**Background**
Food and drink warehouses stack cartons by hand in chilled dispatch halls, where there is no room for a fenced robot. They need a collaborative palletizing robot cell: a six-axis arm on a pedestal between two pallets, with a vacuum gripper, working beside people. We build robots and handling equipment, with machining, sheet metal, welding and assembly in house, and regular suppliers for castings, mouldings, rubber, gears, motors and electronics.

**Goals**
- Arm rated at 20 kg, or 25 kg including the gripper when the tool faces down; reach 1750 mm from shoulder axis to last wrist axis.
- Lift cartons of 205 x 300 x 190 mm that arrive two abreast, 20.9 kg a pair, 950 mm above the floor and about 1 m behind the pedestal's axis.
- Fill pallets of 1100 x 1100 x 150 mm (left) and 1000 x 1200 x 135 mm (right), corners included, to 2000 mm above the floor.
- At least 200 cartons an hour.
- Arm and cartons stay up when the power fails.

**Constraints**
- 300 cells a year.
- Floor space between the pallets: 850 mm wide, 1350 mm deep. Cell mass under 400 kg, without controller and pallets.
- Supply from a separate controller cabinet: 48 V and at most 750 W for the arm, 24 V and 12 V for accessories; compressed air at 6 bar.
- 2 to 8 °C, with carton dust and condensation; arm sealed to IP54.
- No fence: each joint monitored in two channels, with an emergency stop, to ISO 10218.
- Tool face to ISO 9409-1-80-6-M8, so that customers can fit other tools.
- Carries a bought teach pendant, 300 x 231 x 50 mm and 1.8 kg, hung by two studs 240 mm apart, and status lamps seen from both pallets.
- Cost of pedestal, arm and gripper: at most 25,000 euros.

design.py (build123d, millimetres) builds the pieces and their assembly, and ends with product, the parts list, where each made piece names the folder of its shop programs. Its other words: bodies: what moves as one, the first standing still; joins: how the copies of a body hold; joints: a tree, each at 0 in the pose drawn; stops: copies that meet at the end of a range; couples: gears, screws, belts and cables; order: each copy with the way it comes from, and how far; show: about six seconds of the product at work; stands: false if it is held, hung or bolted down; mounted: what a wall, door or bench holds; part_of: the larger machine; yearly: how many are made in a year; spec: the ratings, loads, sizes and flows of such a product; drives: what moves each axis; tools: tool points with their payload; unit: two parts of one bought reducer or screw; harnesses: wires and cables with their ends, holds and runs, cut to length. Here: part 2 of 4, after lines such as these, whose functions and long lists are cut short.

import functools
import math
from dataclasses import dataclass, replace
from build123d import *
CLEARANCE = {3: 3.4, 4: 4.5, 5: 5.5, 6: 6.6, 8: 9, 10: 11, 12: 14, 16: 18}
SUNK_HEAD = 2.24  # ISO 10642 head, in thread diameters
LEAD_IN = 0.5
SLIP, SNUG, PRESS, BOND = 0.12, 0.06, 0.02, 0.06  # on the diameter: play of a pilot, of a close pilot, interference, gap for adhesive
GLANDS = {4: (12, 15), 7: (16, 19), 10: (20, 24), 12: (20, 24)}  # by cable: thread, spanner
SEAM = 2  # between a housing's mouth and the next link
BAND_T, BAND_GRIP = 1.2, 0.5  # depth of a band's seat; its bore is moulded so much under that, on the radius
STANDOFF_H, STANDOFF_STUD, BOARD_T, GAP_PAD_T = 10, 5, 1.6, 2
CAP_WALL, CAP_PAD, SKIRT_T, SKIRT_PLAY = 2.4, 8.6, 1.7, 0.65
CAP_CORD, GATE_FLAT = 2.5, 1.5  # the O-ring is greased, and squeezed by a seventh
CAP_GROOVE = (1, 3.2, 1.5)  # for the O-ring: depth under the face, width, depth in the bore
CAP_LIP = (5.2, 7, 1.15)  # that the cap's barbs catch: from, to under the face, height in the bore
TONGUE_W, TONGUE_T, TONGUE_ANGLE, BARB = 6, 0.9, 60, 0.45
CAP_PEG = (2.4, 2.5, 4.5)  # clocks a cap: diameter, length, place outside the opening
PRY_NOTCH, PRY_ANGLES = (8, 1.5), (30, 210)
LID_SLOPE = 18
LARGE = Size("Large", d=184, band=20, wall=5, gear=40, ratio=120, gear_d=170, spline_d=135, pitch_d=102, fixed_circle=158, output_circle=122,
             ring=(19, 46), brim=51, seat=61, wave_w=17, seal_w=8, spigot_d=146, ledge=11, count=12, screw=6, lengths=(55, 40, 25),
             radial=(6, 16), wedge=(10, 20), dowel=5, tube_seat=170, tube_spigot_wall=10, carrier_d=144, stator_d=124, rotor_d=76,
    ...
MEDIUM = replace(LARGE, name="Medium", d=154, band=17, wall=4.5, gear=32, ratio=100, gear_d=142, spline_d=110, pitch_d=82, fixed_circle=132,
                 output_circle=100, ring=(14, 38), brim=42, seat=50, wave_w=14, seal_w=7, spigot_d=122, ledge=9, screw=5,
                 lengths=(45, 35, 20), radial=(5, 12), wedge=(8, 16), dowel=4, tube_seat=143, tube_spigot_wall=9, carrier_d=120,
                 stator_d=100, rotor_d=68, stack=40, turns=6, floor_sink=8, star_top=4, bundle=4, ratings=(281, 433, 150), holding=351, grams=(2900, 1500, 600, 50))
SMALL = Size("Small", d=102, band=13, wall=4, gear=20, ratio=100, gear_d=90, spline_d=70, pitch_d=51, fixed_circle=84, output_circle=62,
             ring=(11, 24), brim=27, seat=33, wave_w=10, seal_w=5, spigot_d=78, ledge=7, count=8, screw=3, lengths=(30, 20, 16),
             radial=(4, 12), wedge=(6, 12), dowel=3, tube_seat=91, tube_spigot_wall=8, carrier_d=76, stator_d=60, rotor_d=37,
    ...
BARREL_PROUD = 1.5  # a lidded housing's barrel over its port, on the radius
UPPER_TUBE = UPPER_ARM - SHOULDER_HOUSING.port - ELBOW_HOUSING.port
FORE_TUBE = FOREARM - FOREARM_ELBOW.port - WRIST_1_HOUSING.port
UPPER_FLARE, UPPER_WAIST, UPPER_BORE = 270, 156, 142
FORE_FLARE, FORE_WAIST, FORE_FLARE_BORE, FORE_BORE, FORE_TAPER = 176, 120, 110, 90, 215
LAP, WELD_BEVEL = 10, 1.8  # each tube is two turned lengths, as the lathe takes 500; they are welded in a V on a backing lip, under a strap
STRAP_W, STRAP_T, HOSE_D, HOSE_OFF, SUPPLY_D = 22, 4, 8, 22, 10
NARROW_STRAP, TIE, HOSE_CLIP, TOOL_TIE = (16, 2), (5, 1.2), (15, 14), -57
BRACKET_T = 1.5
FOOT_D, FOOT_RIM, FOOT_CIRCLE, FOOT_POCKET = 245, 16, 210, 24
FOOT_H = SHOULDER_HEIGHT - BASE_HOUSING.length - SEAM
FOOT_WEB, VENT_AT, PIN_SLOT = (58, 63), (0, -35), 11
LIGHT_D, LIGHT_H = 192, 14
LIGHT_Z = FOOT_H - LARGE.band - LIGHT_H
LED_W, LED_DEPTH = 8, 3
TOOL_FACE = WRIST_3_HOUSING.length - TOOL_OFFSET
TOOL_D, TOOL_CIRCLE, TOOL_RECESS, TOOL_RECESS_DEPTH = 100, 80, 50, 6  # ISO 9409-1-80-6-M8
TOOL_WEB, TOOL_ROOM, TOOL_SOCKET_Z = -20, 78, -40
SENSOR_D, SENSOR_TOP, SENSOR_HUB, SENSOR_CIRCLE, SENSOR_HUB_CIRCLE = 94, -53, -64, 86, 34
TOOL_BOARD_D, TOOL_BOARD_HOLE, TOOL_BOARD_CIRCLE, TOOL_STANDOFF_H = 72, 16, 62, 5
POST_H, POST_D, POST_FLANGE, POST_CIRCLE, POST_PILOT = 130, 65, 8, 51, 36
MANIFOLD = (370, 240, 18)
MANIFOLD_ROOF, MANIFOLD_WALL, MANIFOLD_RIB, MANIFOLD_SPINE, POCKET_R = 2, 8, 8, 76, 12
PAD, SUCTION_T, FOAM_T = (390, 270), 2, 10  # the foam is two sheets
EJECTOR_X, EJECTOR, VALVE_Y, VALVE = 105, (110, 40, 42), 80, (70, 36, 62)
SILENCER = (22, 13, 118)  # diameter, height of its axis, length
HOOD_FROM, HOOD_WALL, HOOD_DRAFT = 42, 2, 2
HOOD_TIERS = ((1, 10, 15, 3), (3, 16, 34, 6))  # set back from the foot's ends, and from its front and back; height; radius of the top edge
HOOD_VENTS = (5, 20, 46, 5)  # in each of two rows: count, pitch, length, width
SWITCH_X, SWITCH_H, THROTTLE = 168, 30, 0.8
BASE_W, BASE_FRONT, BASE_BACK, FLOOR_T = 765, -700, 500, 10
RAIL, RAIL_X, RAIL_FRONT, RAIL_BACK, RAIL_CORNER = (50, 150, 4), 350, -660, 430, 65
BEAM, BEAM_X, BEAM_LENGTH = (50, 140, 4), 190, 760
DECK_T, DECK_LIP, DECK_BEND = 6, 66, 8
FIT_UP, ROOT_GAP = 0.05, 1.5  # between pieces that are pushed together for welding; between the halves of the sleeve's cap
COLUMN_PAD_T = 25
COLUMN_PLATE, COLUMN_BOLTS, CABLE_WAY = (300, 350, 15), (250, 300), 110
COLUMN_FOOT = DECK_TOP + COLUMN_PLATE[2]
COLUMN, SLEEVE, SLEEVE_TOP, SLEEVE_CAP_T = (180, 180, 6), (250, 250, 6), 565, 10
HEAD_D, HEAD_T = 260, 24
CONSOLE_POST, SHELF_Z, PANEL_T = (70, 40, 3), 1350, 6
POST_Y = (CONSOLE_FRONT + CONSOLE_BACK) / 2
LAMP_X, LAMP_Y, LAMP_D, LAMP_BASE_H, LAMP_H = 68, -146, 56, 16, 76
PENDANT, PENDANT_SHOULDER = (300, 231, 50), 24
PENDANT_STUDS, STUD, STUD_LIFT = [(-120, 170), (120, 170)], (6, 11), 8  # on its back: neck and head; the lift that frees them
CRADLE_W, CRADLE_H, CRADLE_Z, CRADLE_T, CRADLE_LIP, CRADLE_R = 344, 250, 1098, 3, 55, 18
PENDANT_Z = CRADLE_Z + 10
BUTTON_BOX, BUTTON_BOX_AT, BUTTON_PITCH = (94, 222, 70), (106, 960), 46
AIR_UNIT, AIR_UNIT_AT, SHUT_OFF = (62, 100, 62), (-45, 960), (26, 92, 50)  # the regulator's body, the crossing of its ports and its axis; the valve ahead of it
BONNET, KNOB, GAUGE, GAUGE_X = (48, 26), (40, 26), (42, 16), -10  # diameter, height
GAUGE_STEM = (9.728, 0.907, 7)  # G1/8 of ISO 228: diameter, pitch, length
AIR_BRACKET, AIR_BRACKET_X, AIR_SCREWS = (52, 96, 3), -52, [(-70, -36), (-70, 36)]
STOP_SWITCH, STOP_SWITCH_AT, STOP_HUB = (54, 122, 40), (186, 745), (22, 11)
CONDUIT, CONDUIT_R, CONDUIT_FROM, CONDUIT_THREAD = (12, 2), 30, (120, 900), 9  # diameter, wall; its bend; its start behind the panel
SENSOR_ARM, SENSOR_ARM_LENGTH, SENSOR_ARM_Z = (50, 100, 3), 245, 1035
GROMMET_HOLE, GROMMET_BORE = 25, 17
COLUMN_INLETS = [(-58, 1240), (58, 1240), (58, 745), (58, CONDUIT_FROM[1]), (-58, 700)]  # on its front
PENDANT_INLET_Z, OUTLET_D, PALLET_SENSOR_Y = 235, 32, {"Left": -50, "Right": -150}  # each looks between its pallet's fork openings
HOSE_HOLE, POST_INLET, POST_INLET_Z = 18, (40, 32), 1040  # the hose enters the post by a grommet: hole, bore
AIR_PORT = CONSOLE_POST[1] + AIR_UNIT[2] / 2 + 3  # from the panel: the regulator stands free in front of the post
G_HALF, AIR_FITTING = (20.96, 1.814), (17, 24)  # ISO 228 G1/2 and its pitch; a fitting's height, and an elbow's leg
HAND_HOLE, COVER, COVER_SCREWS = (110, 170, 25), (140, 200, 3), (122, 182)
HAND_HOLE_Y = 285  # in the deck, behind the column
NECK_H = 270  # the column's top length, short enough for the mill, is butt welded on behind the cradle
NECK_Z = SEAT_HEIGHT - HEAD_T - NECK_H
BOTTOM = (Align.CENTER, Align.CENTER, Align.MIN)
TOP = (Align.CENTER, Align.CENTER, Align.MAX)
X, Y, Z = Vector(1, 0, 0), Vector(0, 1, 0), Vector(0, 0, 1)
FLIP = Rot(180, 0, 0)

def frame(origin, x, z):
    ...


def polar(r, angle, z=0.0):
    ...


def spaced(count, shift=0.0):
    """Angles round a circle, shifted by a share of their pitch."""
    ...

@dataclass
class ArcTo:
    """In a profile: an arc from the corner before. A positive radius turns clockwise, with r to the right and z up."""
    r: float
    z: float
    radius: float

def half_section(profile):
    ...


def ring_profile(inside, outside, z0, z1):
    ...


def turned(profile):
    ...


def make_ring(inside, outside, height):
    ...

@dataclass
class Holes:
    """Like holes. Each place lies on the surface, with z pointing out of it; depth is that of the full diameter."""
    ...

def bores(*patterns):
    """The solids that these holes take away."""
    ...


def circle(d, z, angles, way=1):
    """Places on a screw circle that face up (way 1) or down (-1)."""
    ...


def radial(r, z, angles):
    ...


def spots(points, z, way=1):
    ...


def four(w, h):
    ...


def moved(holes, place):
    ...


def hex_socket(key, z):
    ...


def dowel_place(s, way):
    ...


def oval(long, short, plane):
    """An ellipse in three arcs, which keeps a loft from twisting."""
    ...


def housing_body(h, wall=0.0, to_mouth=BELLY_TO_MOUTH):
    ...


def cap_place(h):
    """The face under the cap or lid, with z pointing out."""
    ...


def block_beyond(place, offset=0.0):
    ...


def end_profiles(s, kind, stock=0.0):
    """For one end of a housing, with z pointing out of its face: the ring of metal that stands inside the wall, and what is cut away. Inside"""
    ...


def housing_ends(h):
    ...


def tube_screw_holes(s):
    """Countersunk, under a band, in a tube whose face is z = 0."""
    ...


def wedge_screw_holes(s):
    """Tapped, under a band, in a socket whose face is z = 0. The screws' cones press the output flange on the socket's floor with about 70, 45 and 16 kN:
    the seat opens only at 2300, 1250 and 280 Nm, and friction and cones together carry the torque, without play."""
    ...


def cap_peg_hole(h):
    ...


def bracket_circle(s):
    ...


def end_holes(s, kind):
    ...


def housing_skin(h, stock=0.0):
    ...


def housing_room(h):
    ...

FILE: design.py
def make_housing(h):
    s = h.size
    (down, wide, deep), (lip_from, lip_to, lip) = CAP_GROOVE, CAP_LIP
    with BuildPart() as housing:
        add(housing_skin(h))
        add(housing_room(h), mode=Mode.SUBTRACT)
        for place, kind in housing_ends(h):
            with Locations(place):
                add(turned(end_profiles(s, kind)[1]), mode=Mode.SUBTRACT)
            add(bores(*(moved(holes, place) for holes in end_holes(s, kind))), mode=Mode.SUBTRACT)
        with Locations(cap_place(h)):
            Cylinder(h.opening - lip, 2 * CAP_PAD + 1, mode=Mode.SUBTRACT)
            Cylinder(h.opening, 2 * lip_from, mode=Mode.SUBTRACT)
            with Locations((0, 0, -down), (0, 0, -lip_to)):
                Cylinder(h.opening + deep, wide, align=TOP, mode=Mode.SUBTRACT)
        add(bores(moved(cap_peg_hole(h), cap_place(h))), mode=Mode.SUBTRACT)
    return housing.part


def lid_body(h, wall=0.0):
    """A low dome on the ellipse in which the slope cuts the barrel."""
    r, high = h.size.r + BARREL_PROUD - wall, h.lid - wall
    stretch = 1 / math.cos(math.radians(LID_SLOPE))
    rows = [(r - 1.2 * high * (1 - math.cos(a)) - 0.08 * high * math.sin(a), high * math.sin(a)) for a in map(math.radians, range(-12, 85, 12))]
    return Solid.make_loft([oval(w * stretch, w, Plane.XY.offset(z)) for w, z in rows])


def cap_tip(h):
    """How far the rim reaches along x; it ends there in a small flat for the gate."""
    if h.belly:
        return round((housing_body(h).moved(cap_place(h).inverse()) - block_beyond(FLIP)).bounding_box().max.X - GATE_FLAT, 1)
    return (h.size.r + BARREL_PROUD) / math.cos(math.radians(LID_SLOPE)) - GATE_FLAT / 3 if h.lid else h.size.r * math.sqrt(2) - h.cap - GATE_FLAT


def cap_dome(h, wall=0.0):
    body = lid_body(h, wall) if h.lid else housing_body(h, wall).moved(cap_place(h).inverse())
    body -= block_beyond(FLIP, 0.5 if wall else 0)
    return body if wall else body - block_beyond(Pos(cap_tip(h), 0, 0) * Rot(0, 88, 0))


SKIRT_LEAD, SKIRT_END, TONGUE_END = 1.7, 0.2 - CAP_LIP[0], -CAP_LIP[1] - 2.8


def skirt_profile(h):
    """A plain collar that the O-ring seals on, with a long lead-in"""
    r, high = h.opening - SKIRT_PLAY, 0.6 * h.size.r
    root = [(r + 0.15, 2.8), (r + 5, 8), (r + 5, high)] if h.cap and h.size is SMALL and not h.belly else [(r + high / 45, high)]
    return [(r - SKIRT_T, SKIRT_END), (r - SKIRT_T + TONGUE_T, SKIRT_END), (r, SKIRT_END + SKIRT_LEAD), (r, -1), *root, (r - SKIRT_T - high / 40, high)]


def cap_tongues(h):
    """Four tongues on the collar's edge. Their barbs snap behind the housing's lip, and let go at 45 degrees when the cap is pried"""
    inside, lip, catch = h.opening - SKIRT_PLAY - SKIRT_T, h.opening - CAP_LIP[2], -CAP_LIP[1] - 0.05
    r = inside + TONGUE_T
    with BuildPart(mode=Mode.PRIVATE) as tongues:
        revolve(half_section([(inside, SKIRT_END), (inside + 0.1, TONGUE_END), (r, TONGUE_END), (lip + BARB, catch - BARB - 0.3), (lip + BARB, catch - BARB),
                              (r, catch + lip - r), (r, SKIRT_END)]), Axis.Z)
        with BuildSketch(Plane.XZ):
            with GridLocations(2 * polar(r, TONGUE_ANGLE).X, 0, 2, 1):
                Rectangle(TONGUE_W, 40)
        extrude(amount=h.opening, both=True, mode=Mode.INTERSECT)
    return tongues.part


def cap_peg(h):
    (d, long, out), high = CAP_PEG, 0.3 * h.size.r
    return turned([(0, -long), (d / 2, -long, LEAD_IN), (d / 2, 0), (d / 2 + high / 50, high), (0, high)]).moved(Pos(-h.opening - out, 0))


def pry_notches(h):
    """For a screwdriver's blade, outside the seal."""
    wide, high = PRY_NOTCH
    return [Solid.make_box(h.size.r, wide, high).moved(Rot(0, 0, a) * Pos(h.opening, -wide / 2)) for a in PRY_ANGLES]


def make_cap_seal(h):
    with BuildPart() as ring:
        Torus(h.opening + CAP_GROOVE[2] - CAP_CORD / 2, CAP_CORD / 2)
    return ring.part


def make_cap(h):
    outside = block_beyond(Location()) - cap_dome(h, CAP_WALL / 2)
    with BuildPart() as cap:
        add(cap_dome(h))
        add(cap_dome(h, CAP_WALL), mode=Mode.SUBTRACT)
        add(pry_notches(h), mode=Mode.SUBTRACT)
        add(turned(skirt_profile(h)) - outside)
        add(cap_peg(h) - outside)
        add(cap_tongues(h))
    return cap.part


# ================================================================ tubes
def tube_mouth(s, z, way):
    """A tube's socket with its band groove, from inside to outside; way points into the tube."""
    seat, deep = s.tube_seat / 2, z + way * (s.band + 1)
    return [(seat, deep), (seat, z, LEAD_IN), (s.r - BAND_T, z), (s.r - BAND_T, z + way * s.band), (s.r, z + way * s.band)]


def lap_r(outside, bore):
    return (outside + bore) / 4


def upper_flare_profile():
    lap, s = lap_r(UPPER_WAIST, UPPER_BORE), LARGE
    return [*tube_mouth(s, 0, 1), (s.r, 40), ArcTo(UPPER_WAIST / 2, 130, 320), (UPPER_WAIST / 2, UPPER_FLARE, WELD_BEVEL), (lap, UPPER_FLARE, LEAD_IN),
            (lap, UPPER_FLARE - LAP), (UPPER_BORE / 2, UPPER_FLARE - LAP), (UPPER_BORE / 2, 140), (UPPER_BORE / 2 + 2.5, 135), (UPPER_BORE / 2 + 5, 85)]


def upper_tube_profile():
    lap, s = lap_r(UPPER_WAIST, UPPER_BORE) - SLIP / 2, MEDIUM
    return [(UPPER_BORE / 2, UPPER_FLARE - LAP + 0.5), (lap, UPPER_FLARE - LAP + 0.5, LEAD_IN), (lap, UPPER_FLARE), (UPPER_WAIST / 2, UPPER_FLARE, WELD_BEVEL),
            (UPPER_WAIST / 2, UPPER_FLARE + 70), (s.r, 530), *tube_mouth(s, UPPER_TUBE, -1)[::-1], (UPPER_BORE / 2, UPPER_TUBE - s.band - 2)]


def fore_flare_profile():
    lap, s = lap_r(FORE_WAIST, FORE_FLARE_BORE), MEDIUM
    return [*tube_mouth(s, 0, 1), (s.r, 34), ArcTo(FORE_WAIST / 2, FORE_FLARE - STRAP_W / 2 - 1, 800), (FORE_WAIST / 2, FORE_FLARE, WELD_BEVEL), (lap, FORE_FLARE, 0.3),
            (lap, FORE_FLARE - LAP), (FORE_FLARE_BORE / 2, FORE_FLARE - LAP), (FORE_FLARE_BORE / 2, 145), (FORE_FLARE_BORE / 2 + 2, 140), (FORE_FLARE_BORE / 2 + 8, 85)]


def fore_tube_profile():
    lap, s, start = lap_r(FORE_WAIST, FORE_FLARE_BORE) - SLIP / 2, SMALL, FORE_FLARE - LAP + 0.5
    return [(FORE_FLARE_BORE / 2, start), (lap, start, LEAD_IN), (lap, FORE_FLARE), (FORE_WAIST / 2, FORE_FLARE, WELD_BEVEL), (FORE_WAIST / 2, FORE_FLARE + 30),
            (s.r, FORE_FLARE + FORE_TAPER), *tube_mouth(s, FORE_TUBE, -1)[::-1], (FORE_BORE / 2, FORE_TUBE - s.band - 2),
            (FORE_BORE / 2, start + 145), (FORE_BORE / 2 + 5, start + 138)]


def tube_holes(s, z, way):
    return moved(tube_screw_holes(s), Pos(0, 0, z) * (FLIP if way > 0 else Location()))


def make_tube(profile, holes):
    with BuildPart() as tube:
        revolve(half_section(profile), Axis.Z)
        add(bores(holes), mode=Mode.SUBTRACT)
    return tube.part


def make_upper_flare():
    return make_tube(upper_flare_profile(), tube_holes(LARGE, 0, 1))


def make_upper_tube():
    return make_tube(upper_tube_profile(), tube_holes(MEDIUM, UPPER_TUBE, -1))


def make_forearm_flare():
    return make_tube(fore_flare_profile(), tube_holes(MEDIUM, 0, 1))


def make_forearm_tube():
    return make_tube(fore_tube_profile(), tube_holes(SMALL, FORE_TUBE, -1))


TUBE_SOCKET = {MEDIUM: (16, 12, 20), SMALL: (9, 9, 16)}  # panel sockets: wide, high, long


def make_socket_bracket(s):
    """A strip across the spigot, inside the tube, that holds the harness socket"""
    wide, high, _ = TUBE_SOCKET[s]
    with BuildPart() as bracket:
        with BuildSketch():
            SlotCenterToCenter(bracket_circle(s) - 2, 9)
            RectangleRounded(wide + 16, high + 10, 4)
            Rectangle(wide + 0.3, high + 0.3, mode=Mode.SUBTRACT)
            with PolarLocations(bracket_circle(s) / 2, 2):
                Circle(CLEARANCE[3] / 2, mode=Mode.SUBTRACT)
        extrude(amount=BRACKET_T)
    return bracket.part


def make_tube_socket(s):
    wide, high, long = TUBE_SOCKET[s]
    with BuildPart() as socket:
        Box(wide, high, long)
        with Locations((0, 0, BRACKET_T)):
            Box(wide + 4, high + 2, 1.5, align=BOTTOM)
        with BuildSketch(Plane.XZ):
            Polygon((-wide / 2 - 0.7, 0), (-wide / 2, -4), (wide / 2, -4), (wide / 2 + 0.7, 0), align=None)
        extrude(amount=2, both=True)
        with Locations((0, 0, long / 2)):
            Box(wide - 2, high - 2, long - 3, align=TOP, mode=Mode.SUBTRACT)
    return socket.part


WIRE_CLIPS = {"Upper": (UPPER_BORE, 6, (190, 480)), "Forearm": (FORE_BORE, 4, (420,))}  # tube's bore, bundle, places
CLIP_OFF = 7


def make_wire_clip(name):
    """Self-adhesive, on the wall of a tube; drawn shut, without its latch"""
    bore, bundle, _ = WIRE_CLIPS[name]
    with BuildPart() as clip:
        with BuildSketch():
            with Locations((bore / 2, 0)):
                Rectangle(5, 20)
                Rectangle(2 * CLIP_OFF, 4)
            Circle(bore / 2, mode=Mode.INTERSECT)
            with Locations((bore / 2 - CLIP_OFF, 0)):
                Circle(bundle / 2 + 1.2)
                Circle(bundle / 2, mode=Mode.SUBTRACT)
        extrude(amount=6, both=True)
    return clip.part


@dataclass
class Strap:
    """It goes round a link, and holds the air hose in a clip on a ball stud, which is set and then locked."""
    d: float
    place: Location  # z along the link, x toward the clip
    body: str
    on: str
    swivel: float = 0  # of the clip, about the stud
    tilt: float = 0  # of the hose's way, outward from the link
    off: float = HOSE_OFF
    size: tuple = (STRAP_W, STRAP_T)

    @property
    def clip(self):
        return Pos(self.d / 2 + self.off, 0, 0) * Rot(self.swivel, 0, 0) * Rot(0, self.tilt, 0)


def make_strap(s):
    (width, thick), (clip_d, clip_w) = s.size, HOSE_CLIP
    with BuildPart() as strap:
        with BuildSketch():
            Circle(s.d / 2 + thick)
            Polygon((s.d / 2 - 5, -clip_d), (s.d / 2 + s.off, -3), (s.d / 2 + s.off, 3), (s.d / 2 - 5, clip_d), align=None)
            Circle(s.d / 2, mode=Mode.SUBTRACT)
        extrude(amount=min(thick, clip_d / 4), both=True)
        revolve(half_section(ring_profile(s.d, s.d + 2 * thick, -width / 2, width / 2)), Axis.Z)
        with Locations(s.clip):
            Cylinder(clip_d / 2, clip_w)
            Cylinder(HOSE_D / 2, 2 * clip_w, mode=Mode.SUBTRACT)
    return strap.part


# ================================================================ foot
def foot_profile():
    s, (under, over) = LARGE, FOOT_WEB
    groove, led, floor, way = s.r - BAND_T, LIGHT_Z + (LIGHT_H - LED_W) / 2, FOOT_H - s.band, s.spigot_d / 2 - s.ledge
    return [(12.5, under), (86, under, 4), (89, FOOT_RIM), (95, 0), (FOOT_D / 2, 0, 1), (FOOT_D / 2, FOOT_RIM), ArcTo(LIGHT_D / 2, LIGHT_Z, 90), (groove, LIGHT_Z),
            (groove, led), (groove - LED_DEPTH, led), (groove - LED_DEPTH, led + LED_W), (groove, led + LED_W), (groove, FOOT_H, LEAD_IN),
            (s.spigot_d / 2, FOOT_H, LEAD_IN), (s.spigot_d / 2, floor), (way, floor), (way, over), (12.5, over)]


FOOT_ANGLES, FOOT_PIN_ANGLES = spaced(6, 0.5), (0, 180)


def foot_holes():
    s = LARGE
    return [Holes("foot screws", circle(FOOT_CIRCLE, 0, FOOT_ANGLES, -1), CLEARANCE[10], FOOT_RIM, through=True),
            Holes("locating pin", circle(FOOT_CIRCLE, 0, FOOT_PIN_ANGLES[:1], -1), 8.02, 10, "ream"),
            moved(Holes("dowel", dowel_place(s, 1), s.dowel + 0.1, s.dowel + 3), Pos(0, 0, FOOT_H + SEAM)),
            moved(wedge_screw_holes(s), Pos(0, 0, FOOT_H)),
            Holes("light ring leads", radial(s.r - BAND_T - LED_DEPTH, LIGHT_Z + LIGHT_H / 2, [90]), 6, 27, through=True),
            Holes("vent", spots([VENT_AT], FOOT_WEB[1]), 12, FOOT_WEB[1] - FOOT_WEB[0], "tap", True, pitch=1.5)]


def make_foot():
    """One pin locates it in a reamed hole, the other clocks it in a slot."""
    pin = foot_holes()[1]
    with BuildPart() as foot:
        revolve(half_section(foot_profile()), Axis.Z)
        with BuildSketch(Plane.XY.offset(FOOT_RIM)):
            with PolarLocations(FOOT_CIRCLE / 2 + 15, len(FOOT_ANGLES), FOOT_ANGLES[0]):
                SlotCenterToCenter(30, FOOT_POCKET)
        extrude(amount=FOOT_H, mode=Mode.SUBTRACT)
        with BuildSketch():
            with Locations(polar(FOOT_CIRCLE / 2, FOOT_PIN_ANGLES[1])):
                SlotOverall(PIN_SLOT, pin.d)
        extrude(amount=pin.depth, mode=Mode.SUBTRACT)
        add(bores(*foot_holes()), mode=Mode.SUBTRACT)
    return foot.part


def light_ring_profile():
    bore = LARGE.r - BAND_T + 0.1
    return [(bore, 0, LEAD_IN), (LIGHT_D / 2, 0), (LIGHT_D / 2, LIGHT_H, 2), (bore, LIGHT_H)]


def make_light_ring():
    return turned(light_ring_profile())


def make_led_strip():
    d = LARGE.d - 2 * BAND_T - 2 * LED_DEPTH
    return make_ring(d, d + 4, LED_W - 1)


def make_base_socket():
    """M23 panel socket with an M25 x 1.5 thread, facing down"""
    with BuildPart() as socket:
        Cylinder(12.5, FOOT_WEB[1] - FOOT_WEB[0], align=BOTTOM)
        extrude(hex_socket(30, 0), -5)
        Cylinder(11.5, 22, align=TOP)
    return socket.part


def make_vent():
    """A membrane vent, through which the sealed arm breathes as it warms"""
    with BuildPart() as vent:
        Cylinder(6, FOOT_WEB[1] - FOOT_WEB[0], align=TOP)
        extrude(hex_socket(17, 0), 6)
    return vent.part


# ================================================================ tool flange
def tool_housing_profile():
    s = SMALL
    groove, skirt, way = s.r - BAND_T, SENSOR_HUB + 0.5, s.cable_tube[1] / 2 + 4
    return [(way, TOOL_WEB), (TOOL_ROOM / 2, TOOL_WEB), (TOOL_ROOM / 2, SENSOR_TOP), (SENSOR_D / 2, SENSOR_TOP), (SENSOR_D / 2, skirt, LEAD_IN), (s.r, skirt, 1),
            (s.r, s.socket_floor), (groove, s.socket_floor), (groove, -SEAM), (s.spigot_d / 2, -SEAM, LEAD_IN), (s.spigot_d / 2, s.socket_floor), (way, s.socket_floor)]


def tool_housing_holes():
    s, web = SMALL, SMALL.socket_floor - TOOL_WEB
    return [Holes("sensor screws", circle(SENSOR_CIRCLE, SENSOR_TOP, spaced(8, 0.5), -1), 4, 8.5, "tap"),
            Holes("standoffs", circle(TOOL_BOARD_CIRCLE, s.socket_floor, spaced(4, 0.5)), 3, web, "tap", True),
            Holes("dowel", dowel_place(s, 1), s.dowel + 0.1, web, through=True),
            moved(wedge_screw_holes(s), Pos(0, 0, -SEAM)),
            Holes("tool socket", radial(s.r, TOOL_SOCKET_Z, [180]), 8, s.r - TOOL_ROOM / 2, "tap", True, pitch=1)]


def make_tool_housing():
    with BuildPart() as housing:
        revolve(half_section(tool_housing_profile()), Axis.Z)
        add(bores(*tool_housing_holes()), mode=Mode.SUBTRACT)
    return housing.part


SENSOR_RIM = 5


def sensor_holes():
    return [Holes("sensor screws", circle(SENSOR_CIRCLE, SENSOR_TOP - SENSOR_RIM, spaced(8, 0.5), -1), CLEARANCE[4], SENSOR_RIM, through=True),
            Holes("plate screws", circle(SENSOR_HUB_CIRCLE, SENSOR_HUB - 1, spaced(6), -1), 5, SENSOR_TOP - SENSOR_HUB + 1, "tap", True)]


def make_force_sensor():
    """It closes the tool housing. Its rim lies on a film of flange sealant, not drawn"""
    rim, hub = (SENSOR_D - SNUG) / 2, (TOOL_RECESS - SNUG) / 2
    with BuildPart() as sensor:
        revolve(half_section([(0, SENSOR_HUB - 1), (hub, SENSOR_HUB - 1, LEAD_IN), (hub, SENSOR_HUB + 2), (38, SENSOR_HUB + 2), (38, SENSOR_TOP - SENSOR_RIM),
                              (rim, SENSOR_TOP - SENSOR_RIM), (rim, SENSOR_TOP, LEAD_IN), (0, SENSOR_TOP)]), Axis.Z)
        add(bores(*sensor_holes()), mode=Mode.SUBTRACT)
    return sensor.part


def tool_plate_profile():
    r, floor = TOOL_RECESS / 2, TOOL_FACE + TOOL_RECESS_DEPTH
    return [(7, floor), (r, floor), (r, TOOL_FACE, LEAD_IN), (TOOL_D / 2, TOOL_FACE, 1), (TOOL_D / 2, SENSOR_HUB, LEAD_IN), (r, SENSOR_HUB, 0.3), (r, SENSOR_HUB - 1), (7, SENSOR_HUB - 1)]


def tool_plate_holes():
    thick = SENSOR_HUB - TOOL_FACE
    return [Holes("tool screws", circle(TOOL_CIRCLE, TOOL_FACE, spaced(6, 0.5), -1), 8, thick, "tap", True),
            Holes("tool pin", circle(TOOL_CIRCLE, TOOL_FACE, [180], -1), 8.02, thick, "ream", True),
            Holes("plate screws", circle(SENSOR_HUB_CIRCLE, TOOL_FACE + TOOL_RECESS_DEPTH, spaced(6), -1), CLEARANCE[5], thick - TOOL_RECESS_DEPTH - 1,
                  through=True, countersink=SUNK_HEAD * 5)]


def make_tool_plate():
    """The face is ISO 9409-1-80-6-M8."""
    with BuildPart() as plate:
        revolve(half_section(tool_plate_profile()), Axis.Z)
        add(bores(*tool_plate_holes()), mode=Mode.SUBTRACT)
    return plate.part


def make_tool_board():
    with BuildPart() as board:
        with BuildSketch():
            Circle(TOOL_BOARD_D / 2)
            Circle(TOOL_BOARD_HOLE / 2, mode=Mode.SUBTRACT)
            with PolarLocations(TOOL_BOARD_CIRCLE / 2, 4, 45):
                Circle(1.6, mode=Mode.SUBTRACT)
        extrude(amount=BOARD_T)
    return board.part


def make_tool_socket():
    with BuildPart() as socket:
        Cylinder(4, 10, align=TOP)
        extrude(hex_socket(11, 0), 3)
        Cylinder(4.5, 8, align=BOTTOM)
    return socket.part


# ================================================================ gripper; z = 0 is the tool face
def post_profile():
    r, pilot = POST_D / 2, (TOOL_RECESS - SNUG) / 2
    foot, bore = (POST_PILOT - SNUG) / 2, POST_PILOT / 2 - 2.5
    return [(bore, -POST_H - 2, LEAD_IN), (foot, -POST_H - 2, LEAD_IN), (foot, -POST_H), (r, -POST_H, LEAD_IN), (r, -POST_FLANGE),
            (TOOL_D / 2, -POST_FLANGE, 1), (TOOL_D / 2, 0, LEAD_IN), (pilot, 0), (pilot, 4, LEAD_IN), (22, 4, LEAD_IN), (22, -POST_H + 22), (bore, -POST_H + 19)]


def post_holes():
    return [Holes("tool screws", circle(TOOL_CIRCLE, 0, spaced(6, 0.5)), CLEARANCE[8], POST_FLANGE, through=True),
            Holes("tool pin", circle(TOOL_CIRCLE, 0, [180]), 8 - PRESS, POST_FLANGE, "ream", True),
            Holes("manifold screws", circle(POST_CIRCLE, -POST_H, spaced(6), -1), 6, 12, "tap")]


def make_gripper_post():
    """Its head fits ISO 9409-1-80-6-M8."""
    with BuildPart() as post:
        revolve(half_section(post_profile()), Axis.Z)
        add(bores(*post_holes()), mode=Mode.SUBTRACT)
    return post.part

def manifold_pockets():
    """Middle and size of each: two vacuum chambers parted by a rib, and two pockets that save weight"""
    long, wide = (MANIFOLD[0] - MANIFOLD_SPINE) / 2 - MANIFOLD_WALL, (MANIFOLD[1] - MANIFOLD_RIB) / 2 - MANIFOLD_WALL
    spare = (MANIFOLD[1] - MANIFOLD_SPINE) / 2 - MANIFOLD_WALL
    return ([(x, y, long, wide) for x, y in four(MANIFOLD_SPINE + long, MANIFOLD_RIB + wide)]
            + [(0, way * (MANIFOLD_SPINE + spare) / 2, MANIFOLD_SPINE - 2 * MANIFOLD_WALL, spare) for way in (-1, 1)])


SUCTION_SCREWS = (four(MANIFOLD[0] - 14, MANIFOLD[1] - 14) + four(MANIFOLD_SPINE - MANIFOLD_WALL, MANIFOLD[1] - 14)
                  + [(way * (MANIFOLD[0] / 2 - 7), 0) for way in (-1, 1)])
SUCTION_HOLES = [(way * x, y) for way in (-1, 1) for x in range(54, 170, 34) for y in range(-90, 91, 36)]
EJECTOR_SCREWS, VALVE_SCREWS, UNIT_FOOT = [(-45, 0), (45, 0)], [(-34, 0), (34, 0)], 12
SWITCH_SPOTS = [(-SWITCH_X, 0), (SWITCH_X, 0)]
PAD_R, FOAM_HOLES = 20, (24, 12)  # cells, and holes for the screw heads
MANIFOLD_UNDER = -POST_H - MANIFOLD[2]
HOOD_LONG, HOOD_X = MANIFOLD[0] / 2 - HOOD_FROM, (MANIFOLD[0] / 2 + HOOD_FROM) / 2
HOOD_SCREWS = [(HOOD_X + x, y) for x, y in four(100, MANIFOLD[1] - MANIFOLD_WALL - 1)]


def manifold_holes():
    units = [(way * EJECTOR_X + x, y) for way in (-1, 1) for x, y in EJECTOR_SCREWS] + [(x, VALVE_Y + y) for x, y in VALVE_SCREWS]
    hoods = [(way * x, y) for way in (-1, 1) for x, y in HOOD_SCREWS]
    return [Holes("post screws", circle(POST_CIRCLE, MANIFOLD_UNDER, spaced(6), -1), CLEARANCE[6], MANIFOLD[2], through=True, counterbore=(11, 8)),
            Holes("plate screws", spots(SUCTION_SCREWS, MANIFOLD_UNDER, -1), 4, 9.5, "tap"),
            Holes("post pilot", spots([(0, 0)], -POST_H), POST_PILOT, MANIFOLD[2], through=True),
            Holes("vacuum ports", spots([(-EJECTOR_X, 0), (EJECTOR_X, 0)], -POST_H), 16, 10),
            Holes("ejector and valve screws", spots(units, -POST_H), 3, 9.5, "tap"),
            Holes("ways to the switches", spots(SWITCH_SPOTS, MANIFOLD_UNDER, -1), MANIFOLD_RIB + 4, 7),
            Holes("vacuum switches", spots(SWITCH_SPOTS, -POST_H), 5, 9, "tap", True),
            Holes("hood screws", spots(hoods, -POST_H), 3, 7.5, "tap")]


def make_manifold():
    with BuildPart() as manifold:
        with BuildSketch(Plane.XY.offset(MANIFOLD_UNDER)):
            RectangleRounded(*MANIFOLD[:2], POCKET_R / 2)
        extrude(amount=MANIFOLD[2])
        with BuildSketch(Plane.XY.offset(MANIFOLD_UNDER)):
            for x, y, long, wide in manifold_pockets():
                with Locations((x, y)):
                    RectangleRounded(long, wide, POCKET_R)
        extrude(amount=MANIFOLD[2] - MANIFOLD_ROOF, mode=Mode.SUBTRACT)
        add(bores(*manifold_holes()), mode=Mode.SUBTRACT)
    return manifold.part


def make_pad_layer(thick, suction_d, screw_d):
    with BuildPart() as layer:
        with BuildSketch():
            RectangleRounded(*PAD, PAD_R)
            for places, d in ((SUCTION_HOLES, suction_d), (SUCTION_SCREWS, screw_d)):
                with Locations(places):
                    Circle(d / 2, mode=Mode.SUBTRACT)
        extrude(amount=thick)
    return layer.part


def throttles():
    return Holes("throttles", spots(SUCTION_HOLES, SUCTION_T), THROTTLE, SUCTION_T, through=True)


def make_suction_plate():
    """An open cell lets 5 l/min through its throttle, so an ejector keeps half a bar with ten of its 24 cells open.
    The plate lies on a film of flange sealant, not drawn"""
    return make_pad_layer(SUCTION_T, THROTTLE, CLEARANCE[4])


def make_foam_pad():
    """48 cells of 24 mm hold 1080 N at half a bar, five times the heaviest case."""
    return make_pad_layer(FOAM_T, *FOAM_HOLES)


FITTING_Z = EJECTOR[2] + 18


def ejector_inlet():
    return Holes("inlet", spots([(0, 0)], EJECTOR[2]), 10, 9, "tap", pitch=1)


def make_ejector():
    """Vacuum port underneath, silencer toward -y, air inlet on top."""
    d, axis, long = SILENCER
    with BuildPart() as ejector:
        Box(EJECTOR[0], EJECTOR[1], UNIT_FOOT, align=BOTTOM)
        Box(EJECTOR[0] - 36, *EJECTOR[1:], align=BOTTOM)
        chamfer(ejector.edges().group_by(Axis.Z)[-1], 3)
        with Locations(Pos(0, 0, axis) * Rot(90, 0, 0)):
            add(turned([(0, 0), (d / 2, 0), (d / 2, long, 1), (d / 2 - 3, long), (d / 2 - 3, long - 4), (0, long - 4)]))
        Cylinder(8, 20, align=BOTTOM, mode=Mode.SUBTRACT)
        add(bores(ejector_inlet()), mode=Mode.SUBTRACT)
        with Locations(EJECTOR_SCREWS):
            Cylinder(CLEARANCE[3] / 2, UNIT_FOOT, align=BOTTOM, mode=Mode.SUBTRACT)
    return ejector.part


def make_ejector_fitting():
    with BuildPart() as fitting:
        extrude(hex_socket(17, EJECTOR[2]), 6)
        with Locations((0, 0, FITTING_Z)):
            Cylinder(5, FITTING_Z - EJECTOR[2] + 7, align=TOP)
        with Locations(Pos(0, EJECTOR[1] / 2, FITTING_Z) * Rot(90, 0, 0)):
            Cylinder(7.5, 28, align=BOTTOM)
    return fitting.part


def hood_body(wall=0.0):
    """Two drafted tiers with round edges; with wall, the room inside them."""
    with BuildPart(mode=Mode.PRIVATE) as body:
        for ends, sides, high, edge in HOOD_TIERS:
            with BuildSketch():
                with Locations((HOOD_X, 0)):
                    RectangleRounded(HOOD_LONG - 2 * (ends + wall), MANIFOLD[1] - 2 * (sides + wall), POCKET_R - wall)
            extrude(amount=high - wall, taper=HOOD_DRAFT)
            fillet(body.edges().group_by(Axis.Z)[-1], edge - wall)
        if not wall:
            with BuildSketch():
                with Locations((HOOD_X, 0)):
                    RectangleRounded(HOOD_LONG, MANIFOLD[1], POCKET_R / 2)
            extrude(amount=HOOD_WALL)
    return body.part


def hood_openings():
    """In the roof for ejector, switch cable and exhaust, in the foot for the screws, and an arch at each end for the silencer."""
    (count, pitch, *vent), (d, axis, _) = HOOD_VENTS, SILENCER
    with BuildPart(mode=Mode.PRIVATE) as openings:
        with BuildSketch():
            with Locations((EJECTOR_X, 0)):
                RectangleRounded(EJECTOR[0] - 34, EJECTOR[1] + 2, 2)
            with Locations((SWITCH_X, 0)):
                Circle(7)
            with Locations(HOOD_SCREWS):
                Circle(CLEARANCE[3] / 2)
            with Locations((HOOD_X, 0)), GridLocations(pitch, MANIFOLD[1] / 2, count, 2):
                SlotOverall(*vent, rotation=90)
        extrude(amount=EJECTOR[2])
        with BuildSketch(Plane.XZ) as arch:
            with Locations((EJECTOR_X, 0)):
                Trapezoid(d + 7, axis + d / 2 + 1.5, 86, align=(Align.CENTER, Align.MIN))
            fillet(arch.vertices().group_by(Axis.Y)[-1], d / 2)
        extrude(amount=MANIFOLD[1], both=True)
    return openings.part


def make_hood():
    """Over the ejector and the vacuum switch of one chamber."""
    with BuildPart() as hood:
        add(hood_body())
        add(hood_body(HOOD_WALL), mode=Mode.SUBTRACT)
        add(hood_openings(), mode=Mode.SUBTRACT)
    return hood.part


def make_vacuum_valve():
    with BuildPart() as valve:
        Box(VALVE[0] + 10, VALVE[1], UNIT_FOOT, align=BOTTOM)
        Box(VALVE[0] - 16, *VALVE[1:], align=BOTTOM)
        chamfer(valve.edges().group_by(Axis.Z)[-1], 2)
        with Locations(VALVE_SCREWS):
            Cylinder(CLEARANCE[3] / 2, UNIT_FOOT, align=BOTTOM, mode=Mode.SUBTRACT)
    return valve.part


def make_vacuum_switch():
    """Screwed into a chamber of the manifold, with a sealing washer; its cable leaves on top."""
    with BuildPart() as switch:
        revolve(half_section([(0, -5), (2.5, -5, LEAD_IN), (2.5, 4), (6.5, 4), (6.5, SWITCH_H, 1.5), (0, SWITCH_H)]), Axis.Z)
        extrude(hex_socket(12, 0), 5)
        Cylinder(0.8, 10, mode=Mode.SUBTRACT)
    return switch.part


# ================================================================ stand
def box_section(size, plane):
    wide, high, wall = size
    with BuildSketch(plane, mode=Mode.PRIVATE) as section:
        RectangleRounded(wide, high, 2 * wall)
        RectangleRounded(wide - 2 * wall, high - 2 * wall, wall, mode=Mode.SUBTRACT)
    return section.sketch


def make_box_tube(size, length, mitres=(0, 0), holes=()):
    """Along z from 0; a mitre moves the cut along z with x."""
    with BuildPart() as tube:
        extrude(box_section(size, Plane.XY.offset(-50)), length + 100)
        for z, mitre, keep in zip((0, length), mitres, (Keep.TOP, Keep.BOTTOM)):
            split(bisect_by=Plane(Pos(0, 0, z) * Rot(0, -mitre, 0)), keep=keep)
        if holes:
            add(bores(*holes), mode=Mode.SUBTRACT)
    return tube.part


def wall_holes(name, size, d, places, **more):
    """Through one wall of a box tube; places: the wall's outward way, and the place across and along it."""
    return Holes(name, [frame(way * (size[way.X == 0] / 2) + Z.cross(way) * across + Z * z, Z, way) for way, across, z in places], d, size[2], through=True, **more)


MITRE = 22.5
OUTLETS = {"pallet sensor cable 1": (-240, 4), "carton sensor cable": (-140, 4), "lamp cable 1": (-100, 4), "pendant cable": (-60, 7), "air supply": (-20, SUPPLY_D),
           "arm cable": (20, 12), "button cable": (60, 7), "lamp cable 2": (100, 4), "stop cable": (140, 4),
           "pallet sensor cable 2": (240, 4)}  # place along the back rail, and diameter
PENDANT_CABLE_D = OUTLETS["pendant cable"][1]
SIDE_RAIL_LENGTH, BACK_RAIL_LENGTH = RAIL_BACK - RAIL_CORNER - RAIL_FRONT, 2 * (RAIL_X - RAIL_CORNER)
SENSOR_THREAD, GLAND_THREAD = dict(kind="tap", pitch=1), dict(kind="tap", pitch=1.5)
OUTLET_HOLES = [holes for x, d in OUTLETS.values() for holes in (wall_holes("cable gland", RAIL, GLANDS[d][0], [(X, 0, BACK_RAIL_LENGTH / 2 + x)], **GLAND_THREAD),
                                                                wall_holes("cable way", RAIL, OUTLET_D, [(-X, 0, BACK_RAIL_LENGTH / 2 + x)]))]
BOX_TUBES = {  # section, length, mitres, holes
    **{f"{side} side rail": (RAIL, SIDE_RAIL_LENGTH, (0, MITRE), [wall_holes("pallet sensor", RAIL, 18, [(X, 0, y - RAIL_FRONT)], **SENSOR_THREAD),
                                                      wall_holes("sensor cable", RAIL, 25, [(-X, 0, y - RAIL_FRONT)])]) for side, y in PALLET_SENSOR_Y.items()},
    "Corner rail": (RAIL, RAIL_CORNER * math.sqrt(2), (-MITRE, MITRE), []),
    "Back rail": (RAIL, BACK_RAIL_LENGTH, (-MITRE, MITRE), OUTLET_HOLES),
    "Beam": (BEAM, BEAM_LENGTH, (0, 0), []),
    "Column": (COLUMN, NECK_Z - COLUMN_FOOT, (0, 0), [wall_holes("cable inlets", COLUMN, GROMMET_HOLE, [(-Y, x, z - COLUMN_FOOT) for x, z in COLUMN_INLETS if z < NECK_Z]
                                                                 + [(-X, 0, z - COLUMN_FOOT) for z in (PENDANT_INLET_Z, SENSOR_ARM_Z)])]),
    "Column neck": (COLUMN, NECK_H, (0, 0), [wall_holes("cable inlets", COLUMN, GROMMET_HOLE, [(-Y, x, z - NECK_Z) for x, z in COLUMN_INLETS if z > NECK_Z]),
                                             wall_holes("cover screws", COLUMN, 5, [(Y, x, NECK_H / 2 + y) for x, y in four(*COVER_SCREWS)], kind="tap")]),
    "Column sleeve": (SLEEVE, SLEEVE_TOP - COLUMN_FOOT, (0, 0),
                      [wall_holes("cable gland", SLEEVE, GLANDS[PENDANT_CABLE_D][0], [(-X, 0, PENDANT_INLET_Z - COLUMN_FOOT)], **GLAND_THREAD)]),
    "Console post": (CONSOLE_POST, SHELF_Z - COLUMN_FOOT, (0, 0), [wall_holes("air hose", CONSOLE_POST, POST_INLET[0], [(-Y, 0, POST_INLET_Z - COLUMN_FOOT)])]),
    "Sensor arm": (SENSOR_ARM, SENSOR_ARM_LENGTH, (0, 0), [wall_holes("carton sensor", SENSOR_ARM, 18, [(X, 0, SENSOR_ARM_LENGTH - 40)], **SENSOR_THREAD)]),
}


NECK_HAND_HOLE = frame((0, COLUMN[1] / 2, NECK_H / 2), X, Y)
DECK_HAND_HOLE = frame((0, HAND_HOLE_Y, DECK_T), Y, Z)


def make_column_neck():
    """Through the hole in its back a hand reaches up to the arm's plug."""
    with BuildPart() as neck:
        add(make_box_tube(*BOX_TUBES["Column neck"]))
        with BuildSketch(Plane(NECK_HAND_HOLE)):
            RectangleRounded(*HAND_HOLE)
        extrude(amount=-COLUMN[2], mode=Mode.SUBTRACT)
    return neck.part


def make_hand_hole_cover():
    with BuildPart() as cover:
        with BuildSketch():
            RectangleRounded(*COVER[:2], 9)
            with Locations(four(*COVER_SCREWS)):
                Circle(CLEARANCE[5] / 2, mode=Mode.SUBTRACT)
        extrude(amount=COVER[2])
    return cover.part


def cut_corners(half, front, back, cut):
    return [(-half, front), (half, front), (half, back - cut), (half - cut, back), (cut - half, back), (-half, back - cut)]


ANCHORS = [(x, BASE_FRONT + 18) for x in range(-360, 361, 180)] + [(x, BASE_BACK - 20) for x in (-290, 290)]


def make_floor_plate():
    with BuildPart() as plate:
        with BuildSketch():
            Polygon(*cut_corners(BASE_W / 2, BASE_FRONT, BASE_BACK, RAIL_CORNER), align=None)
            with Locations(ANCHORS):
                Circle(CLEARANCE[12] / 2, mode=Mode.SUBTRACT)
        extrude(amount=FLOOR_T)
    return plate.part


DECK_HALF, DECK_BACK, DECK_CUT = RAIL_X - RAIL[0] / 2 - FIT_UP, RAIL_BACK - RAIL[0] / 2 - FIT_UP, 51
DECK_FLAT_FROM = RAIL_FRONT + DECK_T + DECK_BEND


def column_holes(d):
    """The four bolts and the cable way, as a sketch."""
    with BuildSketch(mode=Mode.PRIVATE) as holes:
        Circle(CABLE_WAY / 2)
        with Locations(four(*COLUMN_BOLTS)):
            Circle(d / 2)
    return holes.sketch


def deck_holes():
    return Holes("cover screws", [DECK_HAND_HOLE * p for p in spots(four(*COVER_SCREWS), 0)], 5, DECK_T, "tap", True)


def deck_outline(front):
    with BuildSketch(mode=Mode.PRIVATE) as outline:
        Polygon(*cut_corners(DECK_HALF, front, DECK_BACK, DECK_CUT), align=None)
        add(column_holes(CLEARANCE[16]), mode=Mode.SUBTRACT)
        with Locations((0, HAND_HOLE_Y)):
            RectangleRounded(*HAND_HOLE, rotation=90, mode=Mode.SUBTRACT)
    return outline.sketch


def folded_lip(plane, thick, radius, lip):
    """The section of a square bend that starts at the plane's origin along +x, with the sheet above it, and ends lip below its top."""
    with BuildSketch(plane, mode=Mode.PRIVATE) as section:
        with Locations((0, -radius)):
            Circle(radius + thick)
            Circle(radius, mode=Mode.SUBTRACT)
            Rectangle(lip, lip, align=Align.MIN, mode=Mode.INTERSECT)
        with Locations((radius, -radius)):
            Rectangle(thick, lip - radius - thick, align=(Align.MIN, Align.MAX))
    return section.sketch


def make_deck():
    with BuildPart() as deck:
        extrude(deck_outline(DECK_FLAT_FROM), DECK_T, Z)
        extrude(folded_lip(Plane((0, DECK_FLAT_FROM, 0), -Y, -X), DECK_T, DECK_BEND, DECK_LIP), DECK_HALF, both=True)
        add(bores(deck_holes()), mode=Mode.SUBTRACT)
    return deck.part


def column_pad_holes():
    return Holes("column bolts", spots(four(*COLUMN_BOLTS), COLUMN_PAD_T), 16, COLUMN_PAD_T, "tap", True)


def make_column_pad():
    """Under the deck, between the beams"""
    with BuildPart() as pad:
        with BuildSketch():
            Rectangle(2 * (BEAM_X - FIT_UP) - BEAM[0], COLUMN_PLATE[1] + 20)
            Circle(CABLE_WAY / 2, mode=Mode.SUBTRACT)
        extrude(amount=COLUMN_PAD_T)
        add(bores(column_pad_holes()), mode=Mode.SUBTRACT)
    return pad.part


def make_column_plate():
    with BuildPart() as plate:
        with BuildSketch():
            RectangleRounded(*COLUMN_PLATE[:2], 15)
            add(column_holes(CLEARANCE[16]), mode=Mode.SUBTRACT)
        extrude(amount=COLUMN_PLATE[2])
    return plate.part


def make_sleeve_cap():
    """One of two halves, each pushed against two faces of the column, so that the tube's tolerance doesn't matter."""
    with BuildPart() as cap:
        with BuildSketch():
            RectangleRounded(SLEEVE[0] - SLEEVE[2], SLEEVE[1] - SLEEVE[2], 10)
            RectangleRounded(COLUMN[0] + 2 * FIT_UP, COLUMN[1] + 2 * FIT_UP, 2 * COLUMN[2], mode=Mode.SUBTRACT)
            with Locations(polar(ROOT_GAP / 2, 45)):
                Rectangle(SLEEVE[0], 2 * SLEEVE[1], rotation=45, align=(Align.MAX, Align.CENTER), mode=Mode.SUBTRACT)
        extrude(amount=SLEEVE_CAP_T)
    return cap.part


def head_plate_holes():
    return [Holes("foot screws", circle(FOOT_CIRCLE, HEAD_T, FOOT_ANGLES), 10, 16, "tap"),
            Holes("locating pins", circle(FOOT_CIRCLE, HEAD_T, FOOT_PIN_ANGLES), 8 - PRESS, 12, "ream")]


def make_head_plate():
    with BuildPart() as plate:
        revolve(half_section(ring_profile(CABLE_WAY, HEAD_D, 0, HEAD_T)), Axis.Z)
        add(bores(*head_plate_holes()), mode=Mode.SUBTRACT)
    return plate.part


def lamp_holes():
    return Holes("lamps", spots([(-LAMP_X, LAMP_Y), (LAMP_X, LAMP_Y)], PANEL_T), 20, PANEL_T, "tap", True, pitch=1.5)


def make_lamp_shelf():
    with BuildPart() as shelf:
        with BuildSketch():
            with Locations((0, -COLUMN[1] / 2)):
                RectangleRounded(2 * LAMP_X + LAMP_D + 8, -LAMP_Y - COLUMN[1] / 2 + LAMP_D / 2 + 4, 10, align=(Align.CENTER, Align.MAX))
            with Locations((0, POST_Y)):
                Circle(HOSE_HOLE / 2, mode=Mode.SUBTRACT)
        extrude(amount=PANEL_T)
        add(bores(lamp_holes()), mode=Mode.SUBTRACT)
    return shelf.part


def unit_screws(size, at=(0, 0)):
    """Two screws, across the corners of a unit on the panel."""
    return [(at[0] + x, at[1] + y) for x, y in four(size[0] - 16, size[1] - 16)[::2]]


PANEL_OUTLINE = [(-123, 912), (-35, 912), (-35, 849), (153, 849), (153, 1071), (-35, 1071), (-35, 1008), (-123, 1008)]


def panel_holes():
    places = unit_screws(BUTTON_BOX, BUTTON_BOX_AT) + [(AIR_UNIT_AT[0] + x, AIR_UNIT_AT[1] + y) for x, y in AIR_SCREWS]
    return Holes("unit screws", spots(places, PANEL_T), 4, PANEL_T, "tap", True)


CONDUIT_REACH = STOP_SWITCH_AT[0] - CONDUIT_FROM[0]
CONDUIT_DROP = CONDUIT_FROM[1] - STOP_SWITCH_AT[1] - STOP_SWITCH[1] / 2 - STOP_HUB[1] + CONDUIT_THREAD


def make_conduit():
    """The yellow station hangs on its threaded end, and its cable runs inside."""
    d, wall = CONDUIT
    with BuildPart() as conduit:
        with BuildLine() as way:
            FilletPolyline((0, 0), (CONDUIT_REACH, 0), (CONDUIT_REACH, -CONDUIT_DROP), radius=CONDUIT_R)
        with BuildSketch(Plane.YZ):
            Circle(d / 2)
            Circle(d / 2 - wall, mode=Mode.SUBTRACT)
        sweep(path=way.wire())
    return conduit.part


def make_conduit_bush():
    """It keeps the cable off the edge of the conduit's open end"""
    d, wall = CONDUIT
    bore, lip = d / 2 - wall, d / 2 - 0.5
    return turned([(bore - 0.5, -6), (bore, -6), (bore, 0), (lip, 0), (lip, 1.5), (bore - 0.5, 1.5, 1)])


def make_panel():
    with BuildPart() as panel:
        with BuildSketch() as outline:
            Polygon(*PANEL_OUTLINE, align=None)
            fillet(outline.vertices(), 5)
        extrude(amount=PANEL_T)
        add(bores(panel_holes()), mode=Mode.SUBTRACT)
    return panel.part


def arched(wide, low, high, round_feet=0.0):
    """The pendant's outline: square, with sloping shoulders."""
    with BuildSketch(mode=Mode.PRIVATE) as outline:
        Polygon((-wide / 2, low), (wide / 2, low), (wide / 2, high - PENDANT_SHOULDER), (wide / 4, high), (-wide / 4, high), (-wide / 2, high - PENDANT_SHOULDER), align=None)
        fillet(outline.vertices().group_by(Axis.Y)[-1], 120)
        fillet(outline.vertices().group_by(Axis.Y)[1], 18)
        if round_feet:
            fillet(outline.vertices().group_by(Axis.Y)[0], round_feet)
    return outline.sketch


CRADLE_SHELF_W = CRADLE_W - 2 * CRADLE_R - 4
CRADLE_CABLE_HOLE = (28, 26)  # from the back plate, across


def cradle_back():
    (neck, head), play = STUD, 0.6
    with BuildSketch(mode=Mode.PRIVATE) as back:
        add(arched(CRADLE_W, 3 * CRADLE_T, CRADLE_H, CRADLE_R))
        with Locations((0, 3 * CRADLE_T)):
            Rectangle(CRADLE_SHELF_W, 2 * CRADLE_T)
        with Locations([(x, y + PENDANT_Z - CRADLE_Z + STUD_LIFT) for x, y in PENDANT_STUDS]):
            Circle(head / 2 + play, mode=Mode.SUBTRACT)
            with Locations((0, (play - STUD_LIFT) / 2)):
                SlotCenterToCenter(STUD_LIFT, neck + play, rotation=90, mode=Mode.SUBTRACT)
    return back.sketch


def make_cradle():
    """A back plate with two keyholes that the pendant hangs in, and a shelf, slotted for its cable."""
    with BuildPart() as cradle:
        extrude(cradle_back(), CRADLE_T, Z)
        extrude(folded_lip(Plane((0, 2 * CRADLE_T, CRADLE_T), -Y, X), CRADLE_T, CRADLE_T, CRADLE_LIP), CRADLE_SHELF_W / 2, both=True)
        with BuildSketch(Plane.XZ):
            with Locations((0, CRADLE_CABLE_HOLE[0] + 25)):
                SlotCenterToCenter(40, CRADLE_CABLE_HOLE[1], rotation=90)
        extrude(amount=-CRADLE_T, mode=Mode.SUBTRACT)
    return cradle.part


# ================================================================ bought units of the stand; z points at the operator
SCREEN, SCREEN_Y = (262, 164), 100
PENDANT_STOP, PENDANT_POWER, STOP_COLLAR = (-26, 206), (28, 206), 2
ENABLING_KEY, ENABLING_KEYS = (60, 22), [(-122, 90), (122, 90)]  # flush in its back, one for each hand


def make_pendant():
    (neck, head), under = STUD, -CRADLE_T - 0.6
    with BuildPart() as pendant:
        extrude(arched(PENDANT[0], 0, PENDANT[1], 18), PENDANT[2], Z)
        fillet(pendant.edges().group_by(Axis.Z)[-1], 10)
        with Locations((0, SCREEN_Y, PENDANT[2])):
            Box(SCREEN[0] + 3, SCREEN[1] + 3, 3, align=TOP, mode=Mode.SUBTRACT)
        with Locations((*PENDANT_STOP, PENDANT[2])):
            Cylinder(14, STOP_COLLAR, align=BOTTOM)
        with Locations((*PENDANT_POWER, PENDANT[2])):
            Cylinder(9, 3)
        with Locations(PENDANT_STUDS):
            add(turned([(0, 0), (neck / 2, 0), (neck / 2, under), (head / 2, under, LEAD_IN), (head / 2, under - 3, 1.5), (0, under - 3)]))
        with BuildSketch():
            with Locations(ENABLING_KEYS):
                SlotOverall(ENABLING_KEY[0] + 2, ENABLING_KEY[1] + 2, rotation=90)
                SlotOverall(*ENABLING_KEY, rotation=90, mode=Mode.SUBTRACT)
        extrude(amount=3, mode=Mode.SUBTRACT)
    return pendant.part


def make_pendant_screen():
    with BuildPart() as screen:
        Box(*SCREEN, 2, align=BOTTOM)
    return screen.part


def make_mushroom():
    return turned([(0, 0), (11, 0), (11, 8), (16, 8), (16, 14), ArcTo(0, 18, -40)])


def make_push_button():
    return turned([(0, 0), (15, 0), (15, 8, 2), (11.5, 8), (11.5, 10, 1), (0, 10)])


def make_panel_unit(size):
    """A box with a lid and two deep screw wells."""
    with BuildPart() as unit:
        with BuildSketch():
            RectangleRounded(*size[:2], 5)
        extrude(amount=size[2])
        chamfer(unit.edges().group_by(Axis.Z)[-1], 2)
        with BuildSketch(Plane.XY.offset(0.7 * size[2])):
            Rectangle(size[0] + 2, size[1] + 2)
            RectangleRounded(size[0] - 2, size[1] - 2, 4, mode=Mode.SUBTRACT)
        extrude(amount=1, mode=Mode.SUBTRACT)
        add(bores(Holes("screws", spots(unit_screws(size), size[2]), CLEARANCE[4], size[2], through=True, counterbore=(8.5, size[2] - 6))), mode=Mode.SUBTRACT)
    return unit.part


def stop_entry():
    return Holes("entry", [frame((0, STOP_SWITCH[1] / 2 + STOP_HUB[1], STOP_SWITCH[2] / 2), X, Y)], CONDUIT[0], STOP_HUB[1], "tap", pitch=1.5)


def make_stop_switch():
    """A slim case with a hub on top, and a lid held by four sunk screws."""
    wide, high, deep = STOP_SWITCH
    with BuildPart() as case:
        with BuildSketch():
            RectangleRounded(wide, high, 6)
        extrude(amount=deep)
        fillet(case.edges().filter_by(Plane.XY), 3)
        with BuildSketch(Plane.XY.offset(deep - 7)):
            Rectangle(wide + 2, high + 2)
            RectangleRounded(wide - 2, high - 2, 5, mode=Mode.SUBTRACT)
        extrude(amount=1, mode=Mode.SUBTRACT)
        with BuildSketch(Plane.XY.offset(deep)):
            with Locations(four(wide - 14, high - 14)):
                Circle(3)
                Circle(2.5, mode=Mode.SUBTRACT)
                Rectangle(5.4, 0.8)
        extrude(amount=-1, mode=Mode.SUBTRACT)
        with Locations(stop_entry().places):
            Cylinder(STOP_HUB[0] / 2, STOP_HUB[1], align=TOP)
        add(bores(stop_entry()), mode=Mode.SUBTRACT)
    return case.part


def make_pilot_lamp():
    return turned([(0, 0), (11, 0), (11, 3, 1), (8, 3), ArcTo(0, 6, -13)])


def bowl_thread():
    return Holes("bowl", [frame((0, -AIR_UNIT[1] / 2, 0), X, -Y)], 36, 12, "tap", pitch=1.5)


def gauge_port():
    return Holes("G1/8 gauge port", spots([(GAUGE_X, 0)], AIR_UNIT[2] / 2 + 1), GAUGE_STEM[0], GAUGE_STEM[2] + 2, "tap", pitch=GAUGE_STEM[1])


def air_ports():
    """Inlet and outlet; x is the way that each one's elbow points."""
    places = [frame((-AIR_UNIT[0] / 2 - SHUT_OFF[0], 0, 0), -Y, -X), frame((AIR_UNIT[0] / 2, 0, 0), Y, X)]
    return Holes("G1/2 ports", places, G_HALF[0], 12, "tap", pitch=G_HALF[1])


def make_filter_regulator():
    """About the crossing of its ports and its axis: an eight-sided body under bonnet and fluted knob, the shut-off valve beside it."""
    (wide, high, deep), upright = AIR_UNIT, Plane(frame((0, 0, 0), X, Y))
    (bonnet, neck), (knob, grip), valve_x = BONNET, KNOB, -(AIR_UNIT[0] + SHUT_OFF[0]) / 2
    with BuildPart() as unit:
        with BuildSketch(upright) as section:
            Rectangle(wide, deep)
            chamfer(section.vertices(), 10)
        extrude(amount=high / 2, both=True)
        with Locations(upright):
            add(turned([(0, -high / 2), (wide / 2 - 6, -high / 2), (wide / 2 + 9, 24 - high / 2), (wide / 2 + 9, high / 2, 12), (0, high / 2)]), mode=Mode.INTERSECT)
        with Locations(upright.offset(high / 2)):
            add(turned([(0, 0), (bonnet / 2, 0), (bonnet / 2, neck - 3, 3), (knob / 2 - 4, neck - 3), (knob / 2 - 4, neck), (knob / 2, neck), (knob / 2, neck + grip, 3), (0, neck + grip)]))
        with BuildSketch(upright.offset(high / 2 + neck + 4)):
            with PolarLocations(knob / 2 + 1, 12, 15):
                Circle(3)
        extrude(amount=grip, mode=Mode.SUBTRACT)
        with BuildSketch(Plane.YZ.offset(valve_x - SHUT_OFF[0] / 2)):
            RectangleRounded(*SHUT_OFF[1:], 9)
        extrude(amount=SHUT_OFF[0] - 2)
        with BuildSketch(Plane.YZ.offset(valve_x)):
            RectangleRounded(SHUT_OFF[1] / 2, SHUT_OFF[2] - 10, 6)
        extrude(amount=SHUT_OFF[0])
        with BuildSketch(Plane.XY.offset(SHUT_OFF[2] / 2)):
            with Locations((valve_x - 1, 20)):
                SlotOverall(28, 8, rotation=90)
        extrude(amount=10)
        with Locations((GAUGE_X, 0, 0)):
            Cylinder(GAUGE[0] / 2 - 4, deep / 2 + 1, align=BOTTOM)
        with Locations((valve_x, 0, 0)):
            Box(12, SHUT_OFF[1] - 30, AIR_PORT, align=TOP)
        with BuildSketch(Plane.XY.offset(-AIR_PORT)):
            with Locations((AIR_BRACKET_X, 0)):
                RectangleRounded(*AIR_BRACKET[:2], 5)
            with Locations(AIR_SCREWS):
                Circle(CLEARANCE[4] / 2, mode=Mode.SUBTRACT)
        extrude(amount=AIR_BRACKET[2])
        add(bores(bowl_thread(), air_ports(), gauge_port()), mode=Mode.SUBTRACT)
    return unit.part


def make_gauge_bezel():
    """The case, whose rim shuts the dial in."""
    (d, high), (stem_d, _, stem) = GAUGE, GAUGE_STEM
    return turned([(0, -stem), (stem_d / 2, -stem), (stem_d / 2, 0), (d / 2, 0, 2), (d / 2, high, 1), (d / 2 - 3, high), (d / 2 - 4, high - 3), (d / 2 - 3, high - 3),
                   (d / 2 - 3, high - 4), (0, high - 4)])


def make_gauge_dial():
    """With its ticks, and its hand at 6 bar."""
    r = GAUGE[0] / 2 - 3
    with BuildPart() as dial:
        Cylinder(r, 1, align=BOTTOM)
        with Locations((0, 0, 1)), PolarLocations(r - 3, 11, -45, 297):
            Box(4, 0.8, 0.6, mode=Mode.SUBTRACT)
        Cylinder(2, 2.5, align=BOTTOM)
        with Locations(Rot(0, 0, 63)):
            Box(r - 6, 1.2, 2, align=(Align.MIN, Align.CENTER, Align.MIN))
    return dial.part


def make_air_elbow(hose):
    """Push-in, G1/2; its mouth points along x."""
    high, leg = AIR_FITTING
    with BuildPart() as fitting:
        Cylinder(G_HALF[0] / 2, 9, align=TOP)
        extrude(hex_socket(24, 0), 7)
        Cylinder(hose / 2 + 4, high + hose / 2 + 5, align=BOTTOM)
        with Locations(Pos(0, 0, high) * Rot(0, 90, 0)):
            Cylinder(hose / 2 + 3.5, leg, align=BOTTOM)
    return fitting.part


def make_filter_bowl():
    """In its slotted guard, over the automatic drain."""
    with BuildPart() as bowl:
        revolve(half_section([(0, -10), (18, -10), (18, 0), (23, 0), (23, 16, 1), (21, 16), (21, 72), ArcTo(8, 90, -20), (8, 96), (17, 96, 3), (17, 126, 5), (5, 126), (5, 136), (0, 136)]), Axis.Z)
        for place in radial(21, 44, spaced(6, 0.5)):
            with BuildSketch(Plane(place)):
                SlotOverall(42, 9)
            extrude(amount=2, both=True, mode=Mode.SUBTRACT)
    return bowl.part


def make_lamp_base():
    return turned([(0, -12), (10, -12, 1), (10, 0), (LAMP_D / 2, 0), (LAMP_D / 2, LAMP_BASE_H), (0, LAMP_BASE_H)])


def make_lamp_lens():
    return turned([(0, LAMP_BASE_H), (LAMP_D / 2, LAMP_BASE_H), (LAMP_D / 2, LAMP_H - 14), ArcTo(LAMP_D / 2 - 14, LAMP_H, -14), (0, LAMP_H)])


SENSOR_BARREL, CARTON_SENSOR_PROUD = 24, 20
